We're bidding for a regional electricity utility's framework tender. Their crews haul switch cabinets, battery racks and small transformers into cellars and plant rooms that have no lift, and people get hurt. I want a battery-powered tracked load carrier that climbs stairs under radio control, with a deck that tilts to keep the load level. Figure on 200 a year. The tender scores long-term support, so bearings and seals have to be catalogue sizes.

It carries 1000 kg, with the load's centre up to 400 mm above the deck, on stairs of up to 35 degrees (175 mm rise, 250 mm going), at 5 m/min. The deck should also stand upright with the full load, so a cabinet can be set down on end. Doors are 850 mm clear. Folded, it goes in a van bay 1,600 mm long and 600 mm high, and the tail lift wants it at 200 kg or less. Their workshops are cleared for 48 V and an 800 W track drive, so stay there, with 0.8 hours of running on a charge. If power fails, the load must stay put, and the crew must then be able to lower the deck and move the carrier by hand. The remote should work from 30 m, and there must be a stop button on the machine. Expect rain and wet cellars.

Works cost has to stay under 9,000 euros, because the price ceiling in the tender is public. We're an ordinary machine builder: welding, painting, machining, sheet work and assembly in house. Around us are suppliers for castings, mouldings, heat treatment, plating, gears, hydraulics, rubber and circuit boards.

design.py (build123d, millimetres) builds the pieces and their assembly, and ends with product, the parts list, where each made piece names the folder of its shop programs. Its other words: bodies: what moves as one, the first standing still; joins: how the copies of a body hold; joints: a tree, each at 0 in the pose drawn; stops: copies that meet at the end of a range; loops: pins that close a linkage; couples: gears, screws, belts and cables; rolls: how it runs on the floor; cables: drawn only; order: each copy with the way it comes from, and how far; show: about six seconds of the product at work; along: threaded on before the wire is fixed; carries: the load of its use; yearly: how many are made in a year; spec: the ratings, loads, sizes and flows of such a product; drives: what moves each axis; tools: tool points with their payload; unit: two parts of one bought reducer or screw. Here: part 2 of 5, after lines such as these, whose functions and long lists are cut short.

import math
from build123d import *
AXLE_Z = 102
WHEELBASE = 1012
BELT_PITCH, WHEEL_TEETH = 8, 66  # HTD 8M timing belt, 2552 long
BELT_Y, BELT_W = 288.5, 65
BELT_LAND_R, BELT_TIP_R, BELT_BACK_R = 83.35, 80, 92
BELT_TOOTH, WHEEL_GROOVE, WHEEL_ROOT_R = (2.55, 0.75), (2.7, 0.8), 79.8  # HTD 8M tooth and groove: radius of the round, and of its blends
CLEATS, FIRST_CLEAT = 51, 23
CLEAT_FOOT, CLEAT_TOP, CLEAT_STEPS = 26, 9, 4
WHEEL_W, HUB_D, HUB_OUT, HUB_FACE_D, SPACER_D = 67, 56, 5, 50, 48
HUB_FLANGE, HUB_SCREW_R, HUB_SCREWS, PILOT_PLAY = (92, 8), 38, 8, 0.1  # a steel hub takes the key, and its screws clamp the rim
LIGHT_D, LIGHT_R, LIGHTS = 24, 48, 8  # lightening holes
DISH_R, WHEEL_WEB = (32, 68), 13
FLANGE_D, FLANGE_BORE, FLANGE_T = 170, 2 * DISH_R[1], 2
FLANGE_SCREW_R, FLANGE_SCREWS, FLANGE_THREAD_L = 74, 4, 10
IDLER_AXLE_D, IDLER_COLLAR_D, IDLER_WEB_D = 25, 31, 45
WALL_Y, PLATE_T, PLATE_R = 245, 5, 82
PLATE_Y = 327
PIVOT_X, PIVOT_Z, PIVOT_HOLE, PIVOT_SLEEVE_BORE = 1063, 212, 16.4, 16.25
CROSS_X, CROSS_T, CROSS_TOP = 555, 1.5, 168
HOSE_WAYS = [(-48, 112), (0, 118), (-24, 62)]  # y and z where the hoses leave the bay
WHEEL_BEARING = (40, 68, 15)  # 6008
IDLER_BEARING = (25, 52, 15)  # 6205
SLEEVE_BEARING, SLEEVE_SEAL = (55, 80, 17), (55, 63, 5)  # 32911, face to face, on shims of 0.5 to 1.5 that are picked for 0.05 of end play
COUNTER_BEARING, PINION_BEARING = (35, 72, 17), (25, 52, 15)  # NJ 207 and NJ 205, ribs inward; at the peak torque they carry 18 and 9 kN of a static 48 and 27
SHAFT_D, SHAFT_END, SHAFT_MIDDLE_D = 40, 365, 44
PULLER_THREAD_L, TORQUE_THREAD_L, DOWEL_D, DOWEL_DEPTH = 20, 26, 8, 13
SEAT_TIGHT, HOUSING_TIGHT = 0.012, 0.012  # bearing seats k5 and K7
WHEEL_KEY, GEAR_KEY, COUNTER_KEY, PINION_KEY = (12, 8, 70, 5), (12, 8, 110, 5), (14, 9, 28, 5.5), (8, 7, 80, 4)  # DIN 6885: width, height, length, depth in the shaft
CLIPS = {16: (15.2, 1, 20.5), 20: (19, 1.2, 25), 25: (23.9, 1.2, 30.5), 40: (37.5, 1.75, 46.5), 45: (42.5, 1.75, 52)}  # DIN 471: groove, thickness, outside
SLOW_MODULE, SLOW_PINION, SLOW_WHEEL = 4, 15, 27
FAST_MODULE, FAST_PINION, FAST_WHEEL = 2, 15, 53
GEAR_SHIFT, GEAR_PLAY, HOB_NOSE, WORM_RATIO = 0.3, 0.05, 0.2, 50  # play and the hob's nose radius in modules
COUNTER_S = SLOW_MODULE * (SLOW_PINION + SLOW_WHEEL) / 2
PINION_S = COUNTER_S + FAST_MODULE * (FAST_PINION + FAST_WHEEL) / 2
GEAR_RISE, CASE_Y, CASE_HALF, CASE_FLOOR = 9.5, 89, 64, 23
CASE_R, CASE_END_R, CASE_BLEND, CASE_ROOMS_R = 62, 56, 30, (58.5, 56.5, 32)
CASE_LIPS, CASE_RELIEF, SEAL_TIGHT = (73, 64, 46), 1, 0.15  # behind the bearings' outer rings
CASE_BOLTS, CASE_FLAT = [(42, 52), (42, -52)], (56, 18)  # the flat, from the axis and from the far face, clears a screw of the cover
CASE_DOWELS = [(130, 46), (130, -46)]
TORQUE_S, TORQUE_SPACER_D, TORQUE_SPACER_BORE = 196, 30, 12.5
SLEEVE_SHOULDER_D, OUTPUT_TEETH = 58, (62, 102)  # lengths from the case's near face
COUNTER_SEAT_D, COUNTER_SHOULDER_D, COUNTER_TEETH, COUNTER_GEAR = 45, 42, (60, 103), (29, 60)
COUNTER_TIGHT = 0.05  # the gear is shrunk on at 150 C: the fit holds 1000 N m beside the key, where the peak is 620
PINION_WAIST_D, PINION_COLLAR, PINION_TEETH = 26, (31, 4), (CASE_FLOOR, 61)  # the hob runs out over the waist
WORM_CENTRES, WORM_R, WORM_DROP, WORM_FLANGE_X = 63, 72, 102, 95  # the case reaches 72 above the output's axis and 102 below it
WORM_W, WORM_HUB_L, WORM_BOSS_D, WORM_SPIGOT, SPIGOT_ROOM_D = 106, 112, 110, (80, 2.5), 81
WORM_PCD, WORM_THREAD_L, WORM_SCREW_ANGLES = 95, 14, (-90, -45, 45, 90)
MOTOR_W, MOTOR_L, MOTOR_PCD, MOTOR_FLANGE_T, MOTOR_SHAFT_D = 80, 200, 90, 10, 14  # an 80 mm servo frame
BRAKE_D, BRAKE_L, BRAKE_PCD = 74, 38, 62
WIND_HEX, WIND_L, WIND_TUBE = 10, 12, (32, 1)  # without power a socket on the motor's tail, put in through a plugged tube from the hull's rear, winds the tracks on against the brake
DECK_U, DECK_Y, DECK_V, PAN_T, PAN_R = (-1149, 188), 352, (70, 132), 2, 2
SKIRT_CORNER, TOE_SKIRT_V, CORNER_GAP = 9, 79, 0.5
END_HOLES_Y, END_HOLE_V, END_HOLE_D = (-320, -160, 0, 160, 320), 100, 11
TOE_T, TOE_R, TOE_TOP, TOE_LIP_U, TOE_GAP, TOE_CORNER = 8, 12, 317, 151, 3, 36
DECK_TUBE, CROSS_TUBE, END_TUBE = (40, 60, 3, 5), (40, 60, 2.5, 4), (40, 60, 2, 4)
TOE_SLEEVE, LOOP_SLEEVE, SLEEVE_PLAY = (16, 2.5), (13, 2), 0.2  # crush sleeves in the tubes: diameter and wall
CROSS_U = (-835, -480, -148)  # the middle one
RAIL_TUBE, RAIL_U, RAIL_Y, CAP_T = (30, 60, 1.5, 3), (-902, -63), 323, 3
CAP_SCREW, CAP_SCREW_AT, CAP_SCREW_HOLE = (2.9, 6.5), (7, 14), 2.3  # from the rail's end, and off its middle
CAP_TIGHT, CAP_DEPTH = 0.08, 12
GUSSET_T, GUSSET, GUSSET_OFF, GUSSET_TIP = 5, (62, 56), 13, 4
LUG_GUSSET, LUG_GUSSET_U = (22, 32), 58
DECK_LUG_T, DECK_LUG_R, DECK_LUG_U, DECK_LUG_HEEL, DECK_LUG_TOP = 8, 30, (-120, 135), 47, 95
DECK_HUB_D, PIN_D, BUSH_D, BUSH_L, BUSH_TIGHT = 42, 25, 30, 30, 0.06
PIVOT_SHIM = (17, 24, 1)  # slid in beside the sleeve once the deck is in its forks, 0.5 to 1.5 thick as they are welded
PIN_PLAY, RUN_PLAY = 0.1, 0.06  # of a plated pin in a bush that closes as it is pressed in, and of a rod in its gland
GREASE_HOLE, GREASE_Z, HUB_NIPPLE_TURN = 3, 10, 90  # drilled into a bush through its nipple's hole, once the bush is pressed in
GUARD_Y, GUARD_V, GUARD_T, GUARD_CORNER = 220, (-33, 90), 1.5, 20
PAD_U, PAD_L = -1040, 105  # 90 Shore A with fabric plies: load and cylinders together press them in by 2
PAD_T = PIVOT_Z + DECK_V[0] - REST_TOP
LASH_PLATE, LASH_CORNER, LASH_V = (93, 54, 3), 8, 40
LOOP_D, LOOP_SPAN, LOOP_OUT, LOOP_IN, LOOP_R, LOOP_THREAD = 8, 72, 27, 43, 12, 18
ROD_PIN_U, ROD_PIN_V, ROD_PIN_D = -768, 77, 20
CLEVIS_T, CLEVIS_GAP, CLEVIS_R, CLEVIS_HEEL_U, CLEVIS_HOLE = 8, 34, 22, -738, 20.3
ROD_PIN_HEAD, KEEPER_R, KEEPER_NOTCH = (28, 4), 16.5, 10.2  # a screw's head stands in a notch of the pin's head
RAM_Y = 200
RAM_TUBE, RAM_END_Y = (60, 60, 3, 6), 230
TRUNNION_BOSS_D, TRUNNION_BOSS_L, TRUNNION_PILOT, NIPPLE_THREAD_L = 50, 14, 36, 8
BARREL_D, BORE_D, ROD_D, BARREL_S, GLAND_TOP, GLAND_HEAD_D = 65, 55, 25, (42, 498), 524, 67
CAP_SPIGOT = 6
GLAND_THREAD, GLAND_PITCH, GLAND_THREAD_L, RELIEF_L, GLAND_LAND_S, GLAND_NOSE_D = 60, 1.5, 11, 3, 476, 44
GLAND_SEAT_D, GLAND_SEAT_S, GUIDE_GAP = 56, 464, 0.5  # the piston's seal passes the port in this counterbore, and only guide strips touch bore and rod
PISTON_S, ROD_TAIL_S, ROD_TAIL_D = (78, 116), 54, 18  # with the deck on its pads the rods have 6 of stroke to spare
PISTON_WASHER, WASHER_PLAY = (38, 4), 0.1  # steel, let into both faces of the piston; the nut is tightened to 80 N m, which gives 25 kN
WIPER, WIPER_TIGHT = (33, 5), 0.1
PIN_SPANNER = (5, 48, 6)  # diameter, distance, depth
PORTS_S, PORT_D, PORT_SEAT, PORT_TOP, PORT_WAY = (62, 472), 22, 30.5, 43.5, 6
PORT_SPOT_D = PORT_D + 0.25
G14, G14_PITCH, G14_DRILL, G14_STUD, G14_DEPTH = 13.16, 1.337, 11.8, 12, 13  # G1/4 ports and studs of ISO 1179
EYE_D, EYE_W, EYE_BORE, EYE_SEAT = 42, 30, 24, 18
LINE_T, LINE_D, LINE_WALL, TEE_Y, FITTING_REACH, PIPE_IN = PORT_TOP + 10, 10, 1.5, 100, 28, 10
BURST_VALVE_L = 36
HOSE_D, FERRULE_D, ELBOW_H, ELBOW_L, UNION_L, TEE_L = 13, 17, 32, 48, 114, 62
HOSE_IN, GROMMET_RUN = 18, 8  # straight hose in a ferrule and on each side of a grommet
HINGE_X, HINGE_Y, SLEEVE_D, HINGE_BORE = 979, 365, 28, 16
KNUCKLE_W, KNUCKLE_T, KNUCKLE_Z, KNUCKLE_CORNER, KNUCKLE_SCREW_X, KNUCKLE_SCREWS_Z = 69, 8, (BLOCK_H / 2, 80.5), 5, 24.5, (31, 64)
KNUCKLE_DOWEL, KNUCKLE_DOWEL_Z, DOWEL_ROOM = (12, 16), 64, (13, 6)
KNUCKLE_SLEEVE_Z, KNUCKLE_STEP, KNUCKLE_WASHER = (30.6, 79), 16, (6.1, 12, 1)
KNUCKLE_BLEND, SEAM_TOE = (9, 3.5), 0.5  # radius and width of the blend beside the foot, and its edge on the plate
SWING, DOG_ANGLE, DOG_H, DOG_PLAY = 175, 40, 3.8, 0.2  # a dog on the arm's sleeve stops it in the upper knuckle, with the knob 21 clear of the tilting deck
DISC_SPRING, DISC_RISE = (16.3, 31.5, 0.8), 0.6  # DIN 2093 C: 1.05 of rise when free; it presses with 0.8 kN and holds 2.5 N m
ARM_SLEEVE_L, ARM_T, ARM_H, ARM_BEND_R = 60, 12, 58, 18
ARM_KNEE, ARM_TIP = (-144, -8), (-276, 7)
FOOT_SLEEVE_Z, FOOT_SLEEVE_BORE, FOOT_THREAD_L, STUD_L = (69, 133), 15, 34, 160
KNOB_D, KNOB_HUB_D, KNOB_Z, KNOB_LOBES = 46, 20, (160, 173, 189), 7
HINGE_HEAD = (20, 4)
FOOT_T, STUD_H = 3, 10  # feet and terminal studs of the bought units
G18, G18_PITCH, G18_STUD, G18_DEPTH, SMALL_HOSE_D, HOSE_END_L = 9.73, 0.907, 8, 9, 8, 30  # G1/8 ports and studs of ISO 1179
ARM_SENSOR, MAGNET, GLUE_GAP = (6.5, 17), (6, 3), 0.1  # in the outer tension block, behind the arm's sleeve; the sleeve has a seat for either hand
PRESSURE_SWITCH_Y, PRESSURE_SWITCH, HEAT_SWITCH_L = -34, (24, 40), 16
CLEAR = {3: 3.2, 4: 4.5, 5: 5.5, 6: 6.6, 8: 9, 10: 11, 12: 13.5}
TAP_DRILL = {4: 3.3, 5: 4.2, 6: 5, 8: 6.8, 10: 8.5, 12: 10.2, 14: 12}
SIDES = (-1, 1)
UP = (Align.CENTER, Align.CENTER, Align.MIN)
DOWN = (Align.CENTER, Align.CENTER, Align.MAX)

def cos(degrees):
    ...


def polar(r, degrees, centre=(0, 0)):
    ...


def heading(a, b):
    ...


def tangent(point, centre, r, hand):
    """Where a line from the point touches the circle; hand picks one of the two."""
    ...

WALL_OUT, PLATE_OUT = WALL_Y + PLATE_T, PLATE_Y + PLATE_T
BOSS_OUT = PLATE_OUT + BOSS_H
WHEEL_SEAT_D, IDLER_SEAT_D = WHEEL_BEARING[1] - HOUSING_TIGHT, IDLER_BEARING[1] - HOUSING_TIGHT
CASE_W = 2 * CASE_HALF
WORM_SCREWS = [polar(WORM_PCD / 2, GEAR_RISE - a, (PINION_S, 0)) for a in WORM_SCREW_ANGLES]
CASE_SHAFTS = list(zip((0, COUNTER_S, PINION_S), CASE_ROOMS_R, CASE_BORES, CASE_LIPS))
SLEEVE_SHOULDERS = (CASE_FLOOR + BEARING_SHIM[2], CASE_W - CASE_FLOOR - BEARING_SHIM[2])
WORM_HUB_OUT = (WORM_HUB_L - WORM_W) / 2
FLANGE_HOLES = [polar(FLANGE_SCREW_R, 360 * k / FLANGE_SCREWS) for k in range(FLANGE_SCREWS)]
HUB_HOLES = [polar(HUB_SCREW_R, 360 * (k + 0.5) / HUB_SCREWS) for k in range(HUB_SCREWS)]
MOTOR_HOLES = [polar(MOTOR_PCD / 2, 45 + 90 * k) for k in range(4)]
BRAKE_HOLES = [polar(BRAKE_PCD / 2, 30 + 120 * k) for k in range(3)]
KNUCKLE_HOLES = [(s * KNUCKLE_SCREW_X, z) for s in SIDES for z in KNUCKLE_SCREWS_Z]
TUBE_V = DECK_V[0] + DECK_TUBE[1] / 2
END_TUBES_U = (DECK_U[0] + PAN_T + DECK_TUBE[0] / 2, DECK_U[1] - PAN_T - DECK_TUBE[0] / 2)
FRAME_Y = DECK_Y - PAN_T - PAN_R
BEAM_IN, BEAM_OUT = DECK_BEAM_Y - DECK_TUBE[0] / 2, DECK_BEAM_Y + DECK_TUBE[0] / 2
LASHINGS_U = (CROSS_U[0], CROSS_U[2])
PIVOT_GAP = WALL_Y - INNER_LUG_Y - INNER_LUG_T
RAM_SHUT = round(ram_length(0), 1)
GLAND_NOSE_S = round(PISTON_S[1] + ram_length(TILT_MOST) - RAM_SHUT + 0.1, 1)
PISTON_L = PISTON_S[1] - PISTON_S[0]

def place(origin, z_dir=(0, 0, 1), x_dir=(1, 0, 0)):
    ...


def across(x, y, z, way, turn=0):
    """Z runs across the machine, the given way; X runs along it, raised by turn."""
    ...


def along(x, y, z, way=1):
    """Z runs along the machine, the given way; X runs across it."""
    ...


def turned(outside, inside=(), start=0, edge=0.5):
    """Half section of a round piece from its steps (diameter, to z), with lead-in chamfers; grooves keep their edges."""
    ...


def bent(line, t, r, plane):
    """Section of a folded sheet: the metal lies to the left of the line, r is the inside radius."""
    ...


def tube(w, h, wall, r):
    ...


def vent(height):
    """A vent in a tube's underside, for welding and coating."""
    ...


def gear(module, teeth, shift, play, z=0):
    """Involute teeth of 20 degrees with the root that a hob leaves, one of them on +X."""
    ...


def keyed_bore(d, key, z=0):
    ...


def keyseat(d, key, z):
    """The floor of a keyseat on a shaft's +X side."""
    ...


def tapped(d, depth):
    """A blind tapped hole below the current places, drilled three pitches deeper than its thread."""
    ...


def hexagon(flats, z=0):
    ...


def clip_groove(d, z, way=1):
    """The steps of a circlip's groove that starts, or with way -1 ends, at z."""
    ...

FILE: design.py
def flange_threads():
    with Locations(*[place((x, y, s * WHEEL_W / 2), (0, 0, s)) for s in SIDES for x, y in FLANGE_HOLES]):
        tapped(4, FLANGE_THREAD_L)


def idler_blank():
    half, web = WHEEL_W / 2, WHEEL_W / 2 - IDLER_BEARING[2]
    with BuildPart() as blank:
        revolve(turned([(2 * BELT_TIP_R, half)], [(IDLER_SEAT_D, -web), (IDLER_WEB_D, web), (IDLER_SEAT_D, half)], -half), Axis.Z)
    return blank.part


def make_idler():
    with BuildPart() as idler:
        add(idler_blank())
        for s in SIDES:
            with BuildSketch(Plane.XY.offset(s * WHEEL_WEB / 2)):
                Circle(DISH_R[1])
                Circle(DISH_R[0], mode=Mode.SUBTRACT)
            extrude(amount=s * WHEEL_W / 2, mode=Mode.SUBTRACT)
        with PolarLocations(LIGHT_R, LIGHTS, 180 / LIGHTS):
            Hole(LIGHT_D / 2)
        flange_threads()
    return idler.part


GROOVE_CIRCLE_R = WHEEL_ROOT_R + WHEEL_GROOVE[0]


def wheel_blank(d):
    half, web, dish = WHEEL_W / 2, WHEEL_WEB / 2, 2 * DISH_R[1]
    with BuildPart() as blank:
        revolve(turned([(d, half)], [(dish, -web), (HUB_D, web), (dish, half)], -half), Axis.Z)
    return blank.part


def make_drive_wheel():
    with BuildPart() as wheel:
        with BuildSketch() as teeth:
            Circle(BELT_LAND_R)
            with PolarLocations(GROOVE_CIRCLE_R, WHEEL_TEETH, 180 / WHEEL_TEETH):
                Circle(WHEEL_GROOVE[0], mode=Mode.SUBTRACT)
            fillet([v for v in teeth.vertices() if math.hypot(v.X, v.Y) > BELT_LAND_R - 0.01 and abs(v.Y) > 0.01], WHEEL_GROOVE[1])
        extrude(amount=WHEEL_W / 2, both=True)
        add(wheel_blank(FLANGE_D), mode=Mode.INTERSECT)
        with Locations(*HUB_HOLES):
            Hole(8 / 2)
        flange_threads()
    return wheel.part


def make_wheel_hub():
    half, seat, pilot, (flange, t) = WHEEL_W / 2 + HUB_OUT, WHEEL_WEB / 2, HUB_D - PILOT_PLAY, HUB_FLANGE
    with BuildPart() as hub:
        Cylinder(pilot / 2, 2 * half)
        chamfer(hub.edges().filter_by(GeomType.CIRCLE), (pilot - HUB_FACE_D) / 2)
        revolve(turned([(flange, seat + t)], start=seat), Axis.Z)
        Hole(SHAFT_D / 2)
        chamfer(hub.edges().filter_by(GeomType.CIRCLE).filter_by(lambda e: e.radius < SHAFT_D / 2 + 0.1), 0.5)
        extrude(keyed_bore(SHAFT_D, WHEEL_KEY), amount=half, both=True, mode=Mode.SUBTRACT)
        with Locations(*HUB_HOLES):
            Hole(CLEAR[8] / 2)
    return hub.part


def make_wheel_flange():
    with BuildPart() as flange:
        Cylinder(FLANGE_D / 2, FLANGE_T, align=UP)
        Hole(FLANGE_BORE / 2)
        with Locations(*FLANGE_HOLES):
            Hole(CLEAR[4] / 2)
    return flange.part


def make_idler_spacer():
    with BuildPart() as spacer:
        revolve(turned([(IDLER_COLLAR_D, HUB_OUT)], [(IDLER_AXLE_D + 0.2, HUB_OUT)], edge=0.3), Axis.Z)
    return spacer.part


def make_wheel_spacer():
    length = BOSS_OUT - WHEEL_BEARING[2] - PLATE_Y
    with BuildPart() as spacer:
        revolve(turned([(SPACER_D, length)], [(SHAFT_D + 0.2, length)]), Axis.Z)
    return spacer.part


PITCH_R = WHEEL_TEETH * BELT_PITCH / (2 * math.pi)
BELT_L = 2 * WHEELBASE + WHEEL_TEETH * BELT_PITCH


def on_belt(run, r):
    """A point of the belt, so far along its pitch line from the top of the drive wheel and r from the wheels' centre line."""
    run, bow = run % BELT_L, math.pi * PITCH_R
    if run < WHEELBASE:
        return (run, r)
    if run < WHEELBASE + bow:
        return polar(r, 90 - 180 * (run - WHEELBASE) / bow, (WHEELBASE, 0))
    if run < 2 * WHEELBASE + bow:
        return (2 * WHEELBASE + bow - run, -r)
    return polar(r, 270 - 180 * (run - 2 * WHEELBASE - bow) / bow)


def belt_side(strokes, first, count):
    """One face of the belt: a tooth or cleat, repeated all round; its strokes are lines by two points and arcs by three."""
    (half, level), step, edges = strokes[-1][-1], BELT_L / count, []
    for k in range(count):
        for stroke in strokes + [[(half, level), (step / 2, level), (step - half, level)]]:
            a, *middle, b = [on_belt(first + k * step + w, r) for w, r in stroke]
            bowed = middle and math.dist(a, *middle) + math.dist(*middle, b) - math.dist(a, b) > 1e-5
            edges.append(Edge.make_three_point_arc(a, *middle, b) if bowed else Edge.make_line(a, b))
    return Wire(edges)


def belt_tooth():
    (r, blend), middle = BELT_TOOTH, (0, BELT_TIP_R + BELT_TOOTH[0])
    rise = math.degrees(math.asin((BELT_LAND_R - blend - middle[1]) / (r + blend)))
    root = [polar(blend, a, polar(r + blend, rise, middle)) for a in (180 + rise, 135, 90)]
    other = [(-w, level) for w, level in root[::-1]]
    return [other, [other[-1], (0, BELT_TIP_R), root[0]], root]


def make_track():
    rise, tread = (AXLE_Z - BELT_BACK_R) / CLEAT_STEPS, (CLEAT_FOOT - CLEAT_TOP) / 2 / (2 * CLEAT_STEPS - 1)
    flank = [(CLEAT_FOOT / 2 - tread * (2 * k + j), BELT_BACK_R + rise * (k + j)) for k in range(CLEAT_STEPS) for j in (0, 1)]
    cleat = [(-w, r) for w, r in flank] + flank[::-1]
    first_tooth = BELT_PITCH * ((90 - GEAR_RISE) * WHEEL_TEETH / 360 - 0.5)
    with BuildPart() as track:
        section = Face(belt_side(list(zip(cleat, cleat[1:])), FIRST_CLEAT, CLEATS), [belt_side(belt_tooth(), first_tooth, round(BELT_L / BELT_PITCH))])
        extrude(Pos(0, 0, -BELT_W / 2) * section, amount=BELT_W, dir=(0, 0, 1), clean=False)
    return track.part


# ================================================================ drive train
SHAFT_KEYS = [(WHEEL_KEY, -BELT_Y), (GEAR_KEY, CASE_Y + CASE_HALF), (WHEEL_KEY, BELT_Y)]
COUNTER_KEY_Z, PINION_KEY_Z, WORM_HUB_END = sum(COUNTER_GEAR) / 2, -WORM_W / 2, WORM_W + WORM_HUB_OUT


def make_drive_shaft():
    near, far, groove = clip_groove(SHAFT_D, -BOSS_OUT, -1), clip_groove(SHAFT_D, BOSS_OUT), CLIPS[SHAFT_D][0]
    steps = [(SHAFT_D, near[0]), (groove, near[1]), (SHAFT_D, WHEEL_BEARING[2] - WALL_OUT), (SHAFT_MIDDLE_D, CASE_Y),
             (SHAFT_D, far[0]), (groove, far[1]), (SHAFT_D, SHAFT_END)]
    with BuildPart() as shaft:
        revolve(turned(steps, start=-SHAFT_END), Axis.Z)
        for key, z in SHAFT_KEYS:
            extrude(keyseat(SHAFT_D, key, z), amount=key[1], mode=Mode.SUBTRACT)
        with Locations(*[place((0, 0, s * SHAFT_END), (0, 0, s)) for s in SIDES]):  # puller threads, also the centres
            tapped(12, PULLER_THREAD_L)
    return shaft.part


FAR_CASE_SCREWS = [(x, -y) for x, y in WORM_SCREWS]


def case_half(screws):
    # The case is packed with grease, kept in by two shaft seals and a liquid gasket between the halves and under the worm gearbox; grease and gasket are not drawn
    with BuildPart() as half:
        with BuildSketch() as outline:
            with Locations((COUNTER_S / 2, 0)):
                SlotCenterToCenter(COUNTER_S, 2 * CASE_R)
            with Locations(((COUNTER_S + PINION_S) / 2, 0)):
                SlotCenterToCenter(PINION_S - COUNTER_S, 2 * CASE_END_R)
            fillet([v for v in outline.vertices() if COUNTER_S + 1 < v.X < PINION_S - 1], CASE_BLEND)
        extrude(amount=CASE_HALF)
        with BuildSketch(Plane.XY.offset(CASE_FLOOR)):
            for s, room, _, _ in CASE_SHAFTS:
                with Locations((s, 0)):
                    Circle(room)
        extrude(amount=CASE_HALF, mode=Mode.SUBTRACT)
        for s, _, (outside, depth), lip in CASE_SHAFTS:
            with Locations((s, 0, CASE_FLOOR)):
                CounterBoreHole(lip / 2, (outside - HOUSING_TIGHT) / 2, depth, depth + CASE_RELIEF)
        Hole(SLEEVE_SEAL[1] / 2)
        with Locations(*CASE_BOLTS, *screws):
            Hole(CLEAR[8] / 2)
        with Locations(*[(x, y, CASE_HALF) for x, y in CASE_DOWELS]):
            Hole(DOWEL_D / 2, DOWEL_DEPTH)
            Hole(DOWEL_D / 2 - 0.1, DOWEL_DEPTH + 2)
    return half.part


def make_case_half():
    with BuildPart() as half:
        add(case_half(WORM_SCREWS))
        with Locations(place((PINION_S, 0, 0), (0, 0, -1))):
            CounterBoreHole(CASE_LIPS[2] / 2, SPIGOT_ROOM_D / 2, WORM_HUB_OUT, CASE_FLOOR)
    return half.part


def make_far_case_half():
    with BuildPart() as half:
        add(case_half(FAR_CASE_SCREWS))
        with Locations(place((TORQUE_S, 0, 0), (0, 0, -1))):
            tapped(12, TORQUE_THREAD_L)
        with Locations((-CASE_FLAT[0], 0, 0)):
            Box(CASE_R, 2 * CASE_R, CASE_FLAT[1], align=(Align.MAX, Align.CENTER, Align.MIN), mode=Mode.SUBTRACT)
    return half.part


def make_shaft_seal():
    """Its lip lies on the output gear's journal."""
    bore, outside, width = SLEEVE_SEAL
    with BuildPart() as seal:
        revolve(turned([(outside + SEAL_TIGHT, width)], [(bore + 1, width / 2), (bore + SEAT_TIGHT, width - 1), (bore + 1, width)], edge=0.3), Axis.Z)
    return seal.part


def make_output_gear():
    journal = SLEEVE_BEARING[0] + SEAT_TIGHT
    steps = [(journal, SLEEVE_SHOULDERS[0]), (SLEEVE_SHOULDER_D, SLEEVE_SHOULDERS[1]), (journal, CASE_W)]
    with BuildPart() as wheel:
        revolve(turned(steps, [(SHAFT_D, CASE_W)]), Axis.Z)
        extrude(gear(SLOW_MODULE, SLOW_WHEEL, -GEAR_SHIFT, GEAR_PLAY * SLOW_MODULE, OUTPUT_TEETH[0]), amount=OUTPUT_TEETH[1] - OUTPUT_TEETH[0])
        extrude(keyed_bore(SHAFT_D, GEAR_KEY), amount=CASE_W, mode=Mode.SUBTRACT)
    return wheel.part

def make_countershaft():
    journal, width = COUNTER_BEARING[0] + SEAT_TIGHT, COUNTER_BEARING[2]
    seat, groove = COUNTER_SEAT_D + COUNTER_TIGHT, clip_groove(COUNTER_SEAT_D, COUNTER_GEAR[0], -1)
    steps = [(journal, CASE_FLOOR), (seat, groove[0]), (CLIPS[COUNTER_SEAT_D][0], groove[1]),
             (seat, COUNTER_TEETH[1]), (COUNTER_SHOULDER_D, CASE_W - CASE_FLOOR), (journal, CASE_W - CASE_FLOOR + width)]
    with BuildPart() as shaft:
        revolve(turned(steps, start=CASE_FLOOR - width), Axis.Z)
        extrude(gear(SLOW_MODULE, SLOW_PINION, GEAR_SHIFT, GEAR_PLAY * SLOW_MODULE, COUNTER_TEETH[0]), amount=COUNTER_TEETH[1] - COUNTER_TEETH[0])
        extrude(keyseat(COUNTER_SEAT_D, COUNTER_KEY, COUNTER_KEY_Z), amount=COUNTER_KEY[1], mode=Mode.SUBTRACT)
    return shaft.part


def make_counter_gear():
    width = COUNTER_GEAR[1] - COUNTER_GEAR[0]
    with BuildPart() as wheel:
        extrude(gear(FAST_MODULE, FAST_WHEEL, -GEAR_SHIFT, GEAR_PLAY * FAST_MODULE), amount=width)
        Hole(COUNTER_SEAT_D / 2)
        chamfer(wheel.edges().filter_by(GeomType.CIRCLE).filter_by(lambda e: e.radius < COUNTER_SEAT_D / 2 + 0.1), 0.5)
        extrude(keyed_bore(COUNTER_SEAT_D, COUNTER_KEY), amount=width, mode=Mode.SUBTRACT)
    return wheel.part


def make_pinion_shaft():
    (d, _, width), (collar, collar_l), far = PINION_BEARING, PINION_COLLAR, CASE_W - CASE_FLOOR
    journal, groove = d + SEAT_TIGHT, clip_groove(d, -WORM_HUB_END, -1)
    steps = [(d, groove[0]), (CLIPS[d][0], groove[1]), (d, CASE_FLOOR - width - 1), (journal, CASE_FLOOR), (PINION_WAIST_D, far), (journal, far + width)]
    with BuildPart() as shaft:
        revolve(turned(steps, start=-WORM_HUB_END - 5), Axis.Z)
        with Locations((0, 0, far)):
            Cylinder(collar / 2, collar_l, align=DOWN)
        extrude(gear(FAST_MODULE, FAST_PINION, GEAR_SHIFT, GEAR_PLAY * FAST_MODULE, PINION_TEETH[0]), amount=PINION_TEETH[1] - PINION_TEETH[0])
        extrude(keyseat(d, PINION_KEY, PINION_KEY_Z), amount=PINION_KEY[1], mode=Mode.SUBTRACT)
    return shaft.part


def make_torque_spacer():
    length = WALL_Y - CASE_Y - CASE_W
    with BuildPart() as spacer:
        revolve(turned([(TORQUE_SPACER_D, length)], [(TORQUE_SPACER_BORE, length)]), Axis.Z)
    return spacer.part


WORM_TAPS = [polar(WORM_PCD / 2, 45 * k) for k in range(8)]


def make_worm_case():
    # Size 63 worm gearbox, its output along Y: its outline, hollow shaft and threads, without teeth, bearings and oil seals
    drop, half = WORM_DROP, WORM_W / 2
    with BuildPart() as case:
        with BuildSketch(Plane.XZ):
            with Locations((0, (WORM_R - drop) / 2)):
                RectangleRounded(2 * WORM_R, WORM_R + drop, 16)
        extrude(amount=half - 8, both=True)
        with Locations(*[(x, 0, WORM_R) for x in range(-36, 37, 18)]):  # cooling ribs
            Box(10, WORM_W, 10, mode=Mode.SUBTRACT)
        Cylinder(WORM_BOSS_D / 2, WORM_W, rotation=(90, 0, 0))
        Cylinder(WORM_SPIGOT[0] / 2, WORM_W + 2 * WORM_SPIGOT[1], rotation=(90, 0, 0))
        with Locations(along(0, 0, -WORM_CENTRES)):
            Cylinder(30, WORM_FLANGE_X, align=UP)
        with Locations(along(WORM_FLANGE_X, 0, -WORM_CENTRES)):
            Box(MOTOR_W, MOTOR_W, 14, align=DOWN)
            Hole(70 / 2, 3.5)
            Hole(24.1 / 2, WORM_FLANGE_X + 54)
            with Locations(*MOTOR_HOLES):
                Hole(6 / 2, 14)
        with Locations(along(0, 0, -WORM_CENTRES)):
            Cylinder(20, 72, mode=Mode.SUBTRACT)
        Cylinder(56, 44, rotation=(90, 0, 0), mode=Mode.SUBTRACT)
        Cylinder(45.1 / 2, WORM_HUB_L, rotation=(90, 0, 0), mode=Mode.SUBTRACT)
        with Locations(*[across(x, s * half, z, s) for s in SIDES for x, z in WORM_TAPS]):
            Hole(8 / 2, WORM_THREAD_L)
    return case.part


def make_heat_switch():
    with BuildPart() as switch:
        revolve(turned([(8, 0), (10, HEAT_SWITCH_L)], start=-8), Axis.Z)
        extrude(hexagon(13), amount=HEAT_SWITCH_L / 2)
    return switch.part


def make_worm_wheel():
    with BuildPart() as wheel:
        revolve(turned([(45, -21.9), (52, -14), (98, 14), (52, 21.9), (45, WORM_HUB_L / 2)], start=-WORM_HUB_L / 2), Axis.Z)
        extrude(keyed_bore(PINION_BEARING[0], PINION_KEY), amount=WORM_W, both=True, mode=Mode.SUBTRACT)
    return wheel.part


MOTOR_KEY = (5, 5, 22, 3)


def make_worm():
    with BuildPart() as worm:
        revolve(turned([(24, -35.9), (27, 35.9), (24, WORM_FLANGE_X - 4)], start=-53), Axis.Z)
        extrude(keyed_bore(MOTOR_SHAFT_D, MOTOR_KEY, WORM_FLANGE_X), amount=-34, mode=Mode.SUBTRACT)
    return worm.part


MOTOR_PLUGS = {"phases": (0, 150), "hall": (0, 182)}  # across and along the motor's top


def make_motor_stator():
    with BuildPart() as stator:
        with BuildSketch():
            RectangleRounded(MOTOR_W, MOTOR_W, 4)
        extrude(amount=MOTOR_FLANGE_T)
        with BuildSketch():
            Rectangle(MOTOR_W, MOTOR_W)
            with GridLocations(MOTOR_W, MOTOR_W, 2, 2):
                RectangleRounded(36, 36, 6, mode=Mode.SUBTRACT)
        extrude(amount=MOTOR_L)
        Cylinder(69.9 / 2, 3, align=DOWN)
        with Locations(*[(x, MOTOR_W / 2, z) for x, z in MOTOR_PLUGS.values()]):
            Box(22, 2 * STUD_H, 20)
        with Locations((0, 0, 20)):
            Cylinder(23, MOTOR_L - 40, align=UP, mode=Mode.SUBTRACT)
        Hole(17.1 / 2)
        with Locations(*[(x, y, MOTOR_FLANGE_T) for x, y in MOTOR_HOLES]):
            Hole(CLEAR[6] / 2, MOTOR_FLANGE_T)
        with Locations(*[(x, y, MOTOR_L) for x, y in BRAKE_HOLES]):
            Hole(4 / 2, 11)
    return stator.part


def make_motor_rotor():
    with BuildPart() as rotor:
        revolve(turned([(MOTOR_SHAFT_D, -3), (17, 20.1), (22, 30), (45, MOTOR_L - 30), (22, MOTOR_L - 20.1), (17, MOTOR_L + 2), (12, MOTOR_L + 16), (WIND_HEX, MOTOR_L + BRAKE_L + 2)], start=-32), Axis.Z)
        extrude(hexagon(WIND_HEX, MOTOR_L + BRAKE_L + 2).rotate(Axis.Z, 30), amount=WIND_L)
        extrude(keyseat(MOTOR_SHAFT_D, MOTOR_KEY, -18), amount=MOTOR_KEY[1])
        with Locations((6, 0, MOTOR_L + 2)):  # flat for the brake disc
            Box(2, 12, 14, align=UP, mode=Mode.SUBTRACT)
    return rotor.part


def make_brake_body():
    with BuildPart() as brake:
        revolve(turned([(BRAKE_D, BRAKE_L)], [(20, 2), (54, 10.2), (20, BRAKE_L)], edge=0.5), Axis.Z)
        with Locations((0, BRAKE_D / 2, BRAKE_L - 12)):
            Box(14, 2 * STUD_H, 14)
        with Locations(*BRAKE_HOLES):
            Hole(CLEAR[4] / 2)
    return brake.part


def make_brake_disc():
    with BuildPart() as disc:
        revolve(turned([(52, 10.1), (19, 16)], start=2.1), Axis.Z)
        with BuildSketch():
            Circle(12 / 2)
            with Locations((6, 0)):
                Rectangle(2, 12, mode=Mode.SUBTRACT)
        extrude(amount=BRAKE_L, mode=Mode.SUBTRACT)
    return disc.part


# ================================================================ deck
def open_box(length, width, height, t, r, short_end=0):
    """A sheet with its four edges folded down from z = 0; the long sides lap over the ends."""
    x, y, bend = length / 2, width / 2, r + t
    with BuildPart() as box:
        extrude(bent([(y, -height), (y, 0), (-y, 0), (-y, -height)], t, r, Plane.YZ), amount=x - bend, both=True)
        extrude(bent([(x, short_end - height), (x, 0), (-x, 0), (-x, -height)], t, r, Plane.XZ), amount=y - bend, both=True)
        with Locations(*[(0, s * (y - t / 2), -bend) for s in SIDES]):
            Box(length, t, height - bend, align=DOWN)
        for s, cut in zip(SIDES, (0, short_end)):
            with Locations((s * (x - t / 2), 0, -bend)):
                Box(t, width - 2 * (t + CORNER_GAP), height - bend - cut, align=DOWN)
    return box.part


def make_deck_pan():
    length, depth = DECK_U[1] - DECK_U[0], DECK_V[1] - DECK_V[0]
    with BuildPart() as pan:
        add(open_box(length, 2 * DECK_Y, depth, PAN_T, PAN_R, TOE_SKIRT_V - DECK_V[0]))
        fillet(pan.edges().filter_by(Axis.Y).group_by(Axis.Z)[0].group_by(Axis.X)[-1], SKIRT_CORNER)
        with Locations(*[along(0, y, END_HOLE_V - DECK_V[1]) for y in END_HOLES_Y]):
            Hole(END_HOLE_D / 2)
    return pan.part


def make_toe_plate():
    back, low = DECK_U[1] + TOE_T, DECK_V[0] - TOE_GAP - TOE_T
    with BuildPart() as toe:
        extrude(bent([(TOE_LIP_U, low), (back, low), (back, TOE_TOP)], TOE_T, TOE_R, Plane.XZ), amount=DECK_Y, both=True)
        fillet(toe.edges().filter_by(Axis.X).group_by(Axis.Z)[-1], TOE_CORNER)
        with Locations(*[along(back, y, END_HOLE_V) for y in END_HOLES_Y]):
            Hole(END_HOLE_D / 2, TOE_T)
    return toe.part


DECK_BEAM_L = END_TUBES_U[1] - END_TUBES_U[0] - DECK_TUBE[0]


def make_deck_beam():
    with BuildPart() as beam:
        extrude(tube(*DECK_TUBE), amount=DECK_BEAM_L / 2, both=True)
        vent(DECK_TUBE[1])
    return beam.part


def make_end_tube():
    with BuildPart() as end:
        extrude(tube(*END_TUBE), amount=FRAME_Y, both=True)
        with Locations(*[along(0, END_HOLE_V - TUBE_V, y) for y in END_HOLES_Y]):
            Hole((TOE_SLEEVE[0] + SLEEVE_PLAY) / 2)
    return end.part


def make_toe_sleeve():
    with BuildPart() as sleeve:
        Cylinder(TOE_SLEEVE[0] / 2, END_TUBE[0])
        Hole(TOE_SLEEVE[0] / 2 - TOE_SLEEVE[1])
    return sleeve.part


def make_cross_tube():
    with BuildPart() as cross:
        extrude(tube(*CROSS_TUBE), amount=BEAM_IN, both=True)
        vent(CROSS_TUBE[1])
    return cross.part


def make_stub_tube():
    with BuildPart() as stub:
        extrude(tube(*CROSS_TUBE), amount=(FRAME_Y - BEAM_OUT) / 2, both=True)
    return stub.part


RAIL_HOLES_U = [u + s * LOOP_SPAN / 2 for u in LASHINGS_U for s in SIDES]
RAIL_L = RAIL_U[1] - RAIL_U[0]
CAP_ENDS = [place((0, 0, 0), (0, 0, -1)), Pos(0, 0, RAIL_L)]
CAP_SCREW_SEAT = along(-RAIL_TUBE[0] / 2, -CAP_SCREW_AT[1], -CAP_SCREW_AT[0], -1)


def make_rail():
    with BuildPart() as rail:
        extrude(tube(*RAIL_TUBE), amount=RAIL_L)
        with Locations(*[along(0, 0, u - RAIL_U[0]) for u in RAIL_HOLES_U]):
            Hole((LOOP_SLEEVE[0] + SLEEVE_PLAY) / 2)
        with Locations(*[end * CAP_SCREW_SEAT for end in CAP_ENDS]):
            Hole(CAP_SCREW_HOLE / 2, RAIL_TUBE[0] / 2)
    return rail.part


def make_loop_sleeve():
    with BuildPart() as sleeve:
        Cylinder(LOOP_SLEEVE[0] / 2, RAIL_TUBE[0], align=DOWN)
        Hole(LOOP_SLEEVE[0] / 2 - LOOP_SLEEVE[1])
    return sleeve.part


def gusset_outline(reach, depth):
    with BuildSketch() as outline:
        Polygon((0, 0), (0, -depth), (GUSSET_TIP, -depth), (reach, -GUSSET_TIP), (reach, 0), align=None)
    return outline.sketch


def make_gusset():
    with BuildPart() as gusset:
        extrude(gusset_outline(*GUSSET), amount=GUSSET_T / 2, both=True)
    return gusset.part


def make_lug_gusset():
    with BuildPart() as gusset:
        extrude(gusset_outline(*LUG_GUSSET), amount=GUSSET_T / 2, both=True)
    return gusset.part


def make_deck_lug():
    front, heel = (DECK_LUG_U[0], DECK_V[0]), (DECK_LUG_U[1], DECK_LUG_HEEL)
    a, b = tangent(front, (0, 0), DECK_LUG_R, 1), tangent(heel, (0, 0), DECK_LUG_R, -1)
    with BuildPart() as lug:
        with BuildSketch():
            with BuildLine():
                Polyline(b, heel, (heel[0], DECK_LUG_TOP), (front[0], DECK_LUG_TOP), front, a)
                RadiusArc(a, b, -DECK_LUG_R)
            make_face()
        extrude(amount=DECK_LUG_T / 2, both=True)
        Hole(DECK_HUB_D / 2 + 0.2)
    return lug.part


def make_deck_hub():
    with BuildPart() as hub:
        revolve(turned([(DECK_HUB_D, BUSH_L)], [(BUSH_D, BUSH_L)]), Axis.Z)
        with Locations(along(-DECK_HUB_D / 2, 0, GREASE_Z, -1)):  # for the grease nipple
            Hole(6 / 2, DECK_HUB_D / 2)
    return hub.part


def greased_bush(seat, bore, start, end, z):
    d = seat + BUSH_TIGHT
    with BuildPart() as bush:
        revolve(turned([(d, end)], [(bore, end)], start), Axis.Z)
        with Locations(along(-d / 2, 0, z, -1)):
            Hole(GREASE_HOLE / 2, d / 2)
    return bush.part


def make_bush():
    with BuildPart() as bush:
        add(greased_bush(BUSH_D, PIN_D, 0, BUSH_L, GREASE_Z))
    return bush.part


def make_pivot_sleeve():
    length = PIVOT_GAP - PIVOT_SHIM[2]
    with BuildPart() as sleeve:
        revolve(turned([(PIN_D - PIN_PLAY, length)], [(PIVOT_SLEEVE_BORE, length)]), Axis.Z)
    return sleeve.part


def make_clevis_plate():
    back, top = CROSS_U[0] + CROSS_TUBE[0] / 2, DECK_V[1] - PAN_T
    pin, toe, heel = (ROD_PIN_U, ROD_PIN_V), (back, DECK_V[0]), (CLEVIS_HEEL_U, top - GUSSET_TIP)
    a, b = tangent(toe, pin, CLEVIS_R, 1), tangent(heel, pin, CLEVIS_R, -1)
    with BuildPart() as plate:
        with BuildSketch():
            with BuildLine():
                Polyline(b, heel, (heel[0], top), (back, top), toe, a)
                RadiusArc(a, b, -CLEVIS_R)
            make_face()
        extrude(amount=CLEVIS_T / 2, both=True)
        with Locations(pin):
            Hole(CLEVIS_HOLE / 2)
        with Locations((ROD_PIN_U - KEEPER_R, ROD_PIN_V)):
            Hole(6 / 2)
    return plate.part


def make_guard():
    with BuildPart() as guard:
        with BuildSketch() as outline:
            with Locations((0, sum(GUARD_V) / 2)):
                Rectangle(2 * GUARD_Y, GUARD_V[1] - GUARD_V[0])
            fillet(outline.vertices().group_by(Axis.Y)[0], GUARD_CORNER)
        extrude(amount=GUARD_T)
    return guard.part


def make_pad():
    with BuildPart() as pad:
        Box(PAD_L, DECK_TUBE[0], PAD_T, align=UP)
    return pad.part


def make_lashing_plate():
    with BuildPart() as plate:
        with BuildSketch():
            RectangleRounded(*LASH_PLATE[:2], LASH_CORNER)
        extrude(amount=LASH_PLATE[2])
        with GridLocations(LOOP_SPAN, 0, 2, 1):
            Hole(LOOP_D / 2 + 0.2)
    return plate.part


def make_lashing_loop():
    half = LOOP_SPAN / 2
    with BuildPart() as loop:
        with BuildLine(Plane.XZ):
            FilletPolyline((-half, -LOOP_IN), (-half, LOOP_OUT), (half, LOOP_OUT), (half, -LOOP_IN), radius=LOOP_R)
        with BuildSketch(Plane.XY.offset(-LOOP_IN)):
            with Locations((-half, 0)):
                Circle(LOOP_D / 2)
        sweep()
    return loop.part


def make_rail_cap():
    w, h, wall, r = RAIL_TUBE
    with BuildPart() as cap:
        with BuildSketch():
            RectangleRounded(w, h, r)
        extrude(amount=CAP_T)
        extrude(tube(w - 2 * wall + CAP_TIGHT, h - 2 * wall + CAP_TIGHT, wall, r), amount=-CAP_DEPTH)
        with Locations(CAP_SCREW_SEAT):
            Hole(CAP_SCREW_HOLE / 2, w / 2)
    return cap.part


# ================================================================ cylinders
def make_ram_beam():
    with BuildPart() as beam:
        extrude(tube(*RAM_TUBE), amount=RAM_END_Y - BUSH_L, both=True)
    return beam.part


def make_ram_beam_end():
    with BuildPart() as end:
        with BuildSketch():
            RectangleRounded(*RAM_TUBE[:2], RAM_TUBE[3])
        extrude(amount=BUSH_L)
        Hole(BUSH_D / 2)
        chamfer(end.edges().filter_by(GeomType.CIRCLE).filter_by(lambda e: e.radius > RAM_TUBE[3] + 1).sort_by(Axis.Z)[-1], 0.5)
        with Locations(along(-RAM_TUBE[0] / 2, 0, GREASE_Z, -1)):  # grease way
            Hole(6 / 2, NIPPLE_THREAD_L)
            Hole(TAP_DRILL[6] / 2, RAM_TUBE[0] / 2)
    return end.part


def make_trunnion():
    with BuildPart() as shaft:
        revolve(turned([(PIN_D - PIN_PLAY, WALL_OUT - 0.5)], start=0.5 - WALL_OUT, edge=1), Axis.Z)
    return shaft.part


def make_barrel_cap():
    with BuildPart() as cap:
        revolve(turned([(BARREL_D, BARREL_S[0]), (BORE_D - 0.1, BARREL_S[0] + CAP_SPIGOT)], start=RAM_TUBE[1] / 2, edge=1), Axis.Z)
    return cap.part


THREAD_S = BARREL_S[1] - GLAND_THREAD_L


def make_barrel():
    low, top, bore, outside = *BARREL_S, BORE_D / 2, BARREL_D / 2
    relief, thread, seat = THREAD_S - RELIEF_L, GLAND_THREAD / 2, GLAND_SEAT_D / 2
    with BuildPart() as barrel:
        with BuildSketch(Plane.XZ):
            Polygon((bore + 1, low), (outside - 1, low), (outside, low + 1), (outside, top - 0.5), (outside - 0.5, top), (thread, top), (thread, THREAD_S),
                    (thread + 0.2, THREAD_S), (thread + 0.2, relief), (seat + 0.7, relief), (seat, relief - 2), (seat, GLAND_SEAT_S), (bore, GLAND_SEAT_S - 2),
                    (bore, low + 1), align=None)
        revolve(axis=Axis.Z)
        with Locations(*[along(outside, 0, s) for s in PORTS_S]):
            CounterBoreHole(PORT_WAY / 2, PORT_SPOT_D / 2, outside - PORT_SEAT, outside)
    return barrel.part


def make_port_boss():
    with BuildPart() as boss:
        revolve(turned([(PORT_D, PORT_TOP - PORT_SEAT)]), Axis.Z)
        Hole(G14 / 2)
    return boss.part


# Static O-rings, bore and cord, with their grooves' floor and width
TAIL_RING, GLAND_RING = (14, 2, 14.8, 2.7), (52, 2, 52.8, 2.7)
# Sliding seals and guide strips by their grooves: inside and outside diameter, and width
PISTON_SEAL, PISTON_STRIP, ROD_SEAL, ROD_STRIP = (44, BORE_D, 4.2), (52, BORE_D, 6.3), (ROD_D, 33, 6.3), (ROD_D, 28, 9.7)
GLAND_RING_S, ROD_STRIP_S, ROD_SEAL_S, PISTON_STRIPS_Z = GLAND_LAND_S + 4, GLAND_TOP - 26, GLAND_TOP - 13, (8, PISTON_L - 8)
SEAL_SQUEEZE, SEAL_ROOM, STRIP_PLAY = 0.4, 0.4, 0.05  # a side, along the groove, and across the diameter


def ring_groove(ring, middle):
    return middle - ring[-1] / 2, middle + ring[-1] / 2


def make_gland():
    land, bore = GLAND_SEAT_D - 0.05, ROD_D + GUIDE_GAP
    ring, strip, seal = ring_groove(GLAND_RING, GLAND_RING_S), ring_groove(ROD_STRIP, ROD_STRIP_S), ring_groove(ROD_SEAL, ROD_SEAL_S)
    outside = [(GLAND_NOSE_D, GLAND_LAND_S), (land, ring[0]), (GLAND_RING[2], ring[1]), (land, THREAD_S), (GLAND_THREAD, BARREL_S[1] - RELIEF_L),
               (GLAND_THREAD - 2.4, BARREL_S[1]), (GLAND_HEAD_D, GLAND_TOP)]
    inside = [(bore, strip[0]), (ROD_STRIP[1], strip[1]), (bore, seal[0]), (ROD_SEAL[1], seal[1]), (bore, GLAND_TOP - WIPER[1]), (WIPER[0], GLAND_TOP)]
    with BuildPart() as gland:
        revolve(turned(outside, inside, GLAND_NOSE_S), Axis.Z)
        with Locations(*[(0, s * PIN_SPANNER[1] / 2, GLAND_TOP) for s in SIDES]):
            Hole(PIN_SPANNER[0] / 2, PIN_SPANNER[2])
    return gland.part


def make_piston():
    land, seat, depth, steps = BORE_D - GUIDE_GAP, PISTON_WASHER[0] + 2 * WASHER_PLAY, PISTON_WASHER[1], []
    for ring, middle in ((PISTON_STRIP, PISTON_STRIPS_Z[0]), (PISTON_SEAL, PISTON_L / 2), (PISTON_STRIP, PISTON_STRIPS_Z[1])):
        steps += zip((land, ring[0]), ring_groove(ring, middle))
    with BuildPart() as piston:
        revolve(turned(steps + [(land, PISTON_L)], [(seat, depth), (ROD_TAIL_D, PISTON_L - depth), (seat, PISTON_L)], edge=1), Axis.Z)
    return piston.part


def make_piston_washer():
    d, t = PISTON_WASHER
    with BuildPart() as washer:
        revolve(turned([(d, t)], [(ROD_TAIL_D + WASHER_PLAY, t)], edge=0.3), Axis.Z)
    return washer.part


def make_piston_seal():
    """The slide ring and the O-ring under it, at their free height."""
    inside, outside, width = PISTON_SEAL
    with BuildPart() as seal:
        with BuildSketch(Plane.XZ):
            with Locations(((inside + outside) / 4, 0)):
                RectangleRounded((outside - inside) / 2 + 2 * SEAL_SQUEEZE, width - 2 * SEAL_ROOM, 1.2)
        revolve(axis=Axis.Z)
    return seal.part


def make_rod_seal():
    """A U-cup with its free lips toward the oil."""
    inside, outside, half = ROD_SEAL[0] / 2, ROD_SEAL[1] / 2, (ROD_SEAL[2] - SEAL_ROOM) / 2
    with BuildPart() as seal:
        with BuildSketch(Plane.XZ):
            Polygon((inside - SEAL_SQUEEZE, -half), (inside + 1, -half), ((inside + outside) / 2, 0), (outside - 1, -half), (outside + SEAL_SQUEEZE, -half),
                    (outside - 0.1, 0), (outside - 0.1, half), (inside + 0.1, half), (inside + 0.1, 0), align=None)
        revolve(axis=Axis.Z)
    return seal.part


def make_guide_strip(inside, outside, groove):
    with BuildPart() as strip:
        Cylinder(outside / 2, groove - 0.1)
        Hole(inside / 2)
    return strip.part


ROD_THREAD, ROD_THREAD_S = 16, PISTON_S[0] + 2


def make_rod():
    seal, tail = ring_groove(TAIL_RING, sum(PISTON_S) / 2), ROD_TAIL_D - 0.04
    steps = [(ROD_THREAD, ROD_THREAD_S), (ROD_THREAD - 3, ROD_THREAD_S + 4), (tail, seal[0]), (TAIL_RING[2], seal[1]), (tail, PISTON_S[1]), (ROD_D - RUN_PLAY, RAM_SHUT - EYE_SEAT)]
    with BuildPart() as rod:
        revolve(turned(steps, start=ROD_TAIL_S), Axis.Z)
    return rod.part


def make_rod_eye():
    with BuildPart() as eye:
        revolve(turned([(EYE_D, EYE_W / 2)], [(EYE_BORE, EYE_W / 2)], -EYE_W / 2), Axis.Z)
        with Locations(along(EYE_D / 2, 0, 0)):
            Hole(ROD_D / 2, EYE_D / 2 - EYE_SEAT)
        with Locations(across(0, EYE_D / 2, 0, 1)):  # for the grease nipple
            Hole(6 / 2, EYE_D / 2)
    return eye.part


def make_eye_bush():
    with BuildPart() as bush:
        add(greased_bush(EYE_BORE, ROD_PIN_D, -EYE_W / 2, EYE_W / 2, 0).rotate(Axis.Z, -90))  # its hole faces the nipple
    return bush.part


CLEVIS_W = CLEVIS_GAP + 2 * CLEVIS_T


def make_rod_pin():
    groove, d = clip_groove(ROD_PIN_D, CLEVIS_W + 0.2), ROD_PIN_D - PIN_PLAY
    with BuildPart() as pin:
        revolve(turned([(ROD_PIN_HEAD[0], 0), (d, groove[0]), (CLIPS[ROD_PIN_D][0], groove[1]), (d, CLEVIS_W + 4)], start=-ROD_PIN_HEAD[1]), Axis.Z)
        with Locations((-KEEPER_R, 0, 0)):
            Hole(KEEPER_NOTCH / 2, ROD_PIN_HEAD[1])
    return pin.part


PIPE_END_Y = RAM_Y - FITTING_REACH - BURST_VALVE_L + PIPE_IN
LINK_PIPES = [(-PIPE_END_Y, TEE_Y - FITTING_REACH + PIPE_IN), (TEE_Y + FITTING_REACH - PIPE_IN, PIPE_END_Y)]


def make_long_pipe():
    with BuildPart() as pipe:
        Cylinder(LINE_D / 2, LINK_PIPES[0][1] - LINK_PIPES[0][0], align=UP)
        Hole(LINE_D / 2 - LINE_WALL)
    return pipe.part


def make_short_pipe():
    with BuildPart() as pipe:
        Cylinder(LINE_D / 2, LINK_PIPES[1][1] - LINK_PIPES[1][0], align=UP)
        Hole(LINE_D / 2 - LINE_WALL)
    return pipe.part


def make_wiper():
    with BuildPart() as wiper:
        revolve(turned([(WIPER[0] + WIPER_TIGHT, WIPER[1])], [(ROD_D - RUN_PLAY, WIPER[1])], edge=0.3), Axis.Z)
    return wiper.part


def make_elbow():
    """Swivel hose end of 90 degrees on a G1/4 adapter; the hose leaves along +X."""
    with BuildPart() as elbow:
        Cylinder(G14 / 2, G14_STUD, align=DOWN)
        extrude(hexagon(19), amount=4)
        extrude(hexagon(19, 6), amount=13)
        with BuildLine(Plane.XZ) as way:
            FilletPolyline((0, -G14_STUD), (0, ELBOW_H), (ELBOW_L, ELBOW_H), radius=12)
        with BuildSketch(Plane.XY.offset(-G14_STUD)):
            Circle(4.5)
        sweep(path=way.line)
        with Locations(along(ELBOW_L, 0, ELBOW_H)):
            Cylinder(FERRULE_D / 2, 31, align=DOWN)
            Hole(HOSE_D / 2, HOSE_IN)
        with BuildSketch(Plane.XY.offset(-G14_STUD)):
            Circle(PORT_WAY / 2)
        sweep(path=way.line, mode=Mode.SUBTRACT)
    return elbow.part


def make_union():
    """Two straight hose ends on a G1/4 nipple, along Z."""
    half = UNION_L / 2
    with BuildPart() as union:
        Cylinder(4.5, UNION_L)
        Cylinder(G14 / 2, 16)
        extrude(hexagon(16), amount=3, both=True)
        for s in SIDES:
            extrude(hexagon(19, s * 7), amount=s * 14)
            with Locations((0, 0, s * (half - 15))):
                Cylinder(FERRULE_D / 2, 30)
        with Locations(*[place((0, 0, s * half), (0, 0, s)) for s in SIDES]):
            CounterBoreHole(PORT_WAY / 2, HOSE_D / 2, HOSE_IN, half)
    return union.part


def pump_hose(union, grommet, elbow):
    """From a union through a grommet to an elbow of the power pack."""
    start, inside = [(union * Pos(0, 0, z - UNION_L / 2)).position for z in (HOSE_IN, 0)]
    mouth, end = [(elbow * Pos(ELBOW_L - x, 0, ELBOW_H)).position for x in (0, HOSE_IN)]
    before, behind = [Vector(CROSS_X + s * GROMMET_RUN, *grommet) for s in (1, -1)]
    with BuildPart() as hose:
        with BuildLine():
            Line(start, inside)
            Spline(inside, before, tangents=[inside - start, (-1, 0, 0)])
            Line(before, behind)
            Spline(behind, mouth, tangents=[(-1, 0, 0), (-1, 0, 0)])
            Line(mouth, end)
        with BuildSketch(Plane(start, z_dir=inside - start)):
            Circle(HOSE_D / 2)
            Circle(PORT_WAY / 2, mode=Mode.SUBTRACT)
        sweep()
    return hose.part


def make_near_hose():
    return pump_hose(UNION_PLACES[0], HOSE_WAYS[0], ELBOWS[3])


def make_far_hose():
    return pump_hose(UNION_PLACES[1], HOSE_WAYS[1], ELBOWS[2])


BANJO_H = LINE_T - PORT_TOP


def make_banjo():
    """G1/4 banjo with a G1/4 port along +X."""
    with BuildPart() as banjo:
        Cylinder(G14 / 2, G14_STUD, align=DOWN)
        Cylinder(10, BANJO_H + 9, align=UP)
        extrude(hexagon(17, BANJO_H + 9), amount=4)
        with Locations(along(0, 0, BANJO_H)):
            Cylinder(8.8, FITTING_REACH, align=UP)
        with Locations(along(FITTING_REACH, 0, BANJO_H)):
            CounterBoreHole(PORT_WAY / 2, G14 / 2, G14_DEPTH, FITTING_REACH)
        with Locations((0, 0, BANJO_H + 2)):
            Hole(PORT_WAY / 2 + 0.5, BANJO_H + 2 + G14_STUD)
    return banjo.part


def make_burst_valve():
    """Hose-burst valve with a G1/4 stud and a cutting ring for 10 mm pipe; its spring and disc are left out"""
    with BuildPart() as valve:
        Cylinder(G14 / 2, G14_STUD, align=DOWN)
        Cylinder(7, BURST_VALVE_L, align=UP)
        extrude(hexagon(19), amount=BURST_VALVE_L / 2)
        extrude(hexagon(17, BURST_VALVE_L), amount=-12)
        with Locations((0, 0, BURST_VALVE_L)):
            CounterBoreHole(PORT_WAY / 2, LINE_D / 2, PIPE_IN)
    return valve.part


def make_tee():
    """Tee for 10 mm pipe along Z, with a hose end along +X."""
    with BuildPart() as tee:
        Cylinder(7, 2 * FITTING_REACH)
        Box(16, 16, 16)
        for s in SIDES:
            extrude(hexagon(17, s * FITTING_REACH), amount=-s * 12)
        with Locations(along(0, 0, 0)):
            Cylinder(5, TEE_L, align=UP)
        extrude(along(0, 0, 0) * hexagon(19, 12), amount=14)
        with Locations(along(TEE_L, 0, 0)):
            Cylinder(FERRULE_D / 2, 30, align=DOWN)
            Hole(PORT_WAY / 2 - 0.5, TEE_L)
        with Locations(*[place((0, 0, s * FITTING_REACH), (0, 0, s)) for s in SIDES]):
            CounterBoreHole(PORT_WAY / 2, LINE_D / 2, PIPE_IN, FITTING_REACH)
    return tee.part

def make_hose_end():
    """Straight swivel hose end on a G1/8 adapter."""
    with BuildPart() as end:
        Cylinder(G18 / 2, G18_STUD, align=DOWN)
        Cylinder(6, HOSE_END_L, align=UP)
        extrude(hexagon(14), amount=12)
        Hole(3 / 2)
    return end.part


def make_nipple():
    with BuildPart() as nipple:
        Cylinder(6 / 2, 5.5, align=DOWN)
        extrude(hexagon(8), amount=4)
        Cylinder(2, 8, align=UP)
        with Locations((0, 0, 9)):
            Sphere(3.2)
    return nipple.part


def make_grommet(hole, wall, bore):
    with BuildPart() as grommet:
        revolve(turned([(hole + 2, 0), (hole, wall), (hole + 5, wall + 2)], [(bore, wall + 2)], -2), Axis.Z)
    return grommet.part


# ================================================================ outriggers
def make_knuckle_plate():
    with BuildPart() as plate:
        with BuildSketch():
            with Locations((0, sum(KNUCKLE_Z) / 2)):
                RectangleRounded(KNUCKLE_W, KNUCKLE_Z[1] - KNUCKLE_Z[0], KNUCKLE_CORNER)
        extrude(amount=KNUCKLE_T)
        with Locations(*KNUCKLE_HOLES):
            Hole(CLEAR[6] / 2)
        with Locations((0, KNUCKLE_DOWEL_Z)):
            Hole(KNUCKLE_DOWEL[0] / 2)
    return plate.part


KNUCKLE_REACH, DOG_TURN = HINGE_Y - PLATE_OUT - KNUCKLE_T, (180 - SWING) / 2
STOP_FLANK = DOG_TURN - DOG_ANGLE / 2


def make_knuckle_sleeve():
    """Z runs from the axle's height away from the arm, Y toward the plate; the foot runs on beside the arm to the tension block."""
    (low, top), (blend, seam) = KNUCKLE_SLEEVE_Z, KNUCKLE_BLEND
    rise = math.sqrt(blend ** 2 - (blend - seam) ** 2)
    with BuildPart() as knuckle:
        with BuildSketch(Plane.XY.offset(KNUCKLE_Z[0])):
            with Locations((0, KNUCKLE_REACH)):
                Rectangle(SLEEVE_D + 2 * seam, rise + SEAM_TOE, align=(Align.CENTER, Align.MAX))
            with Locations(*[(s * (SLEEVE_D / 2 + blend), KNUCKLE_REACH - rise - SEAM_TOE) for s in SIDES]):
                Circle(blend, mode=Mode.SUBTRACT)
            Circle(SLEEVE_D / 2)
            Rectangle(SLEEVE_D, KNUCKLE_REACH, align=(Align.CENTER, Align.MIN))
        extrude(amount=top - KNUCKLE_Z[0])
        with Locations((0, 0, low)):
            Box(2 * SLEEVE_D, 2 * KNUCKLE_STEP, low, align=DOWN, mode=Mode.SUBTRACT)
        with Locations((0, 0, top)):
            CounterSinkHole(HINGE_BORE / 2, HINGE_BORE / 2 + 0.5, counter_sink_angle=90)
        with Locations(across(0, KNUCKLE_REACH, KNUCKLE_DOWEL_Z, 1)):
            Hole(DOWEL_ROOM[0] / 2, DOWEL_ROOM[1])
    return knuckle.part


def make_stop_knuckle():
    x, y = polar(SLEEVE_D, STOP_FLANK)
    with BuildPart() as knuckle:
        add(make_knuckle_sleeve())
        with BuildSketch(Plane.XY.offset(KNUCKLE_SLEEVE_Z[0])):
            Polygon((0, 0), (x, y), (x, KNUCKLE_STEP), (-x, KNUCKLE_STEP), (-x, y), align=None)
        extrude(amount=DOG_H + DOG_PLAY, mode=Mode.SUBTRACT)
    return knuckle.part


def arm_sleeve_blank():
    with BuildPart() as blank:
        revolve(turned([(SLEEVE_D, ARM_SLEEVE_L + DOG_H)], [(HINGE_BORE, ARM_SLEEVE_L + DOG_H)]), Axis.Z)
    return blank.part


# With the arm at its stop, one of these looks at the sensor
MAGNET_SEATS = [Rot(0, 0, s * (90 - DOG_TURN)) * along(SLEEVE_D / 2, 0, ARM_SLEEVE_L - KNUCKLE_SLEEVE_Z[0]) for s in SIDES]
MAGNET_DEPTH = MAGNET[1] + 0.4


def make_arm_sleeve():
    # The magnet's seats are filled flush and painted over; the filler is not drawn
    with BuildPart() as sleeve:
        add(arm_sleeve_blank())
        with BuildSketch(Plane.XY.offset(ARM_SLEEVE_L)):
            Circle(SLEEVE_D)
            Polygon((0, 0), *[polar(SLEEVE_D, s * DOG_ANGLE / 2) for s in SIDES], align=None, mode=Mode.SUBTRACT)
        extrude(amount=DOG_H, mode=Mode.SUBTRACT)
        with Locations(*MAGNET_SEATS):
            Hole((MAGNET[0] + GLUE_GAP) / 2, MAGNET_DEPTH)
    return sleeve.part


def make_disc_spring():
    inside, outside, t = DISC_SPRING
    with BuildPart() as spring:
        with BuildSketch(Plane.XZ):
            Polygon((inside / 2, 0), (outside / 2, DISC_RISE), (outside / 2, DISC_RISE + t), (inside / 2, t), align=None)
        revolve(axis=Axis.Z)
    return spring.part


def make_foot_sleeve():
    length = FOOT_SLEEVE_Z[1] - FOOT_SLEEVE_Z[0]
    with BuildPart() as sleeve:
        revolve(turned([(SLEEVE_D, length)], edge=1), Axis.Z)
        Hole(14 / 2)
        Cylinder(FOOT_SLEEVE_BORE / 2, length - FOOT_THREAD_L, align=UP, mode=Mode.SUBTRACT)
    return sleeve.part


def make_arm():
    first, second = heading((0, 0), ARM_KNEE), heading(ARM_KNEE, ARM_TIP)
    line = [polar(ARM_T / 2, first - 90, polar(SLEEVE_D / 2, first)),
            polar(ARM_T / 2 / cos((second - first) % 360 / 2), first + (second - first) % 360 / 2 - 90, ARM_KNEE),
            polar(ARM_T / 2, second - 90, polar(-SLEEVE_D / 2, second, ARM_TIP))]
    with BuildPart() as arm:
        extrude(bent(line, ARM_T, ARM_BEND_R, Plane.XY), amount=ARM_H / 2, both=True)
    return arm.part


HINGE_L = 2 * KNUCKLE_SLEEVE_Z[1]


def make_hinge_pin():
    groove, d = clip_groove(HINGE_BORE, -HINGE_L - 0.2, -1), HINGE_BORE - PIN_PLAY
    with BuildPart() as pin:
        revolve(turned([(d, groove[0]), (CLIPS[HINGE_BORE][0], groove[1]), (d, 0), HINGE_HEAD], start=-HINGE_L - 3), Axis.Z)
    return pin.part


STUD_Z = KNOB_Z[0] + 22
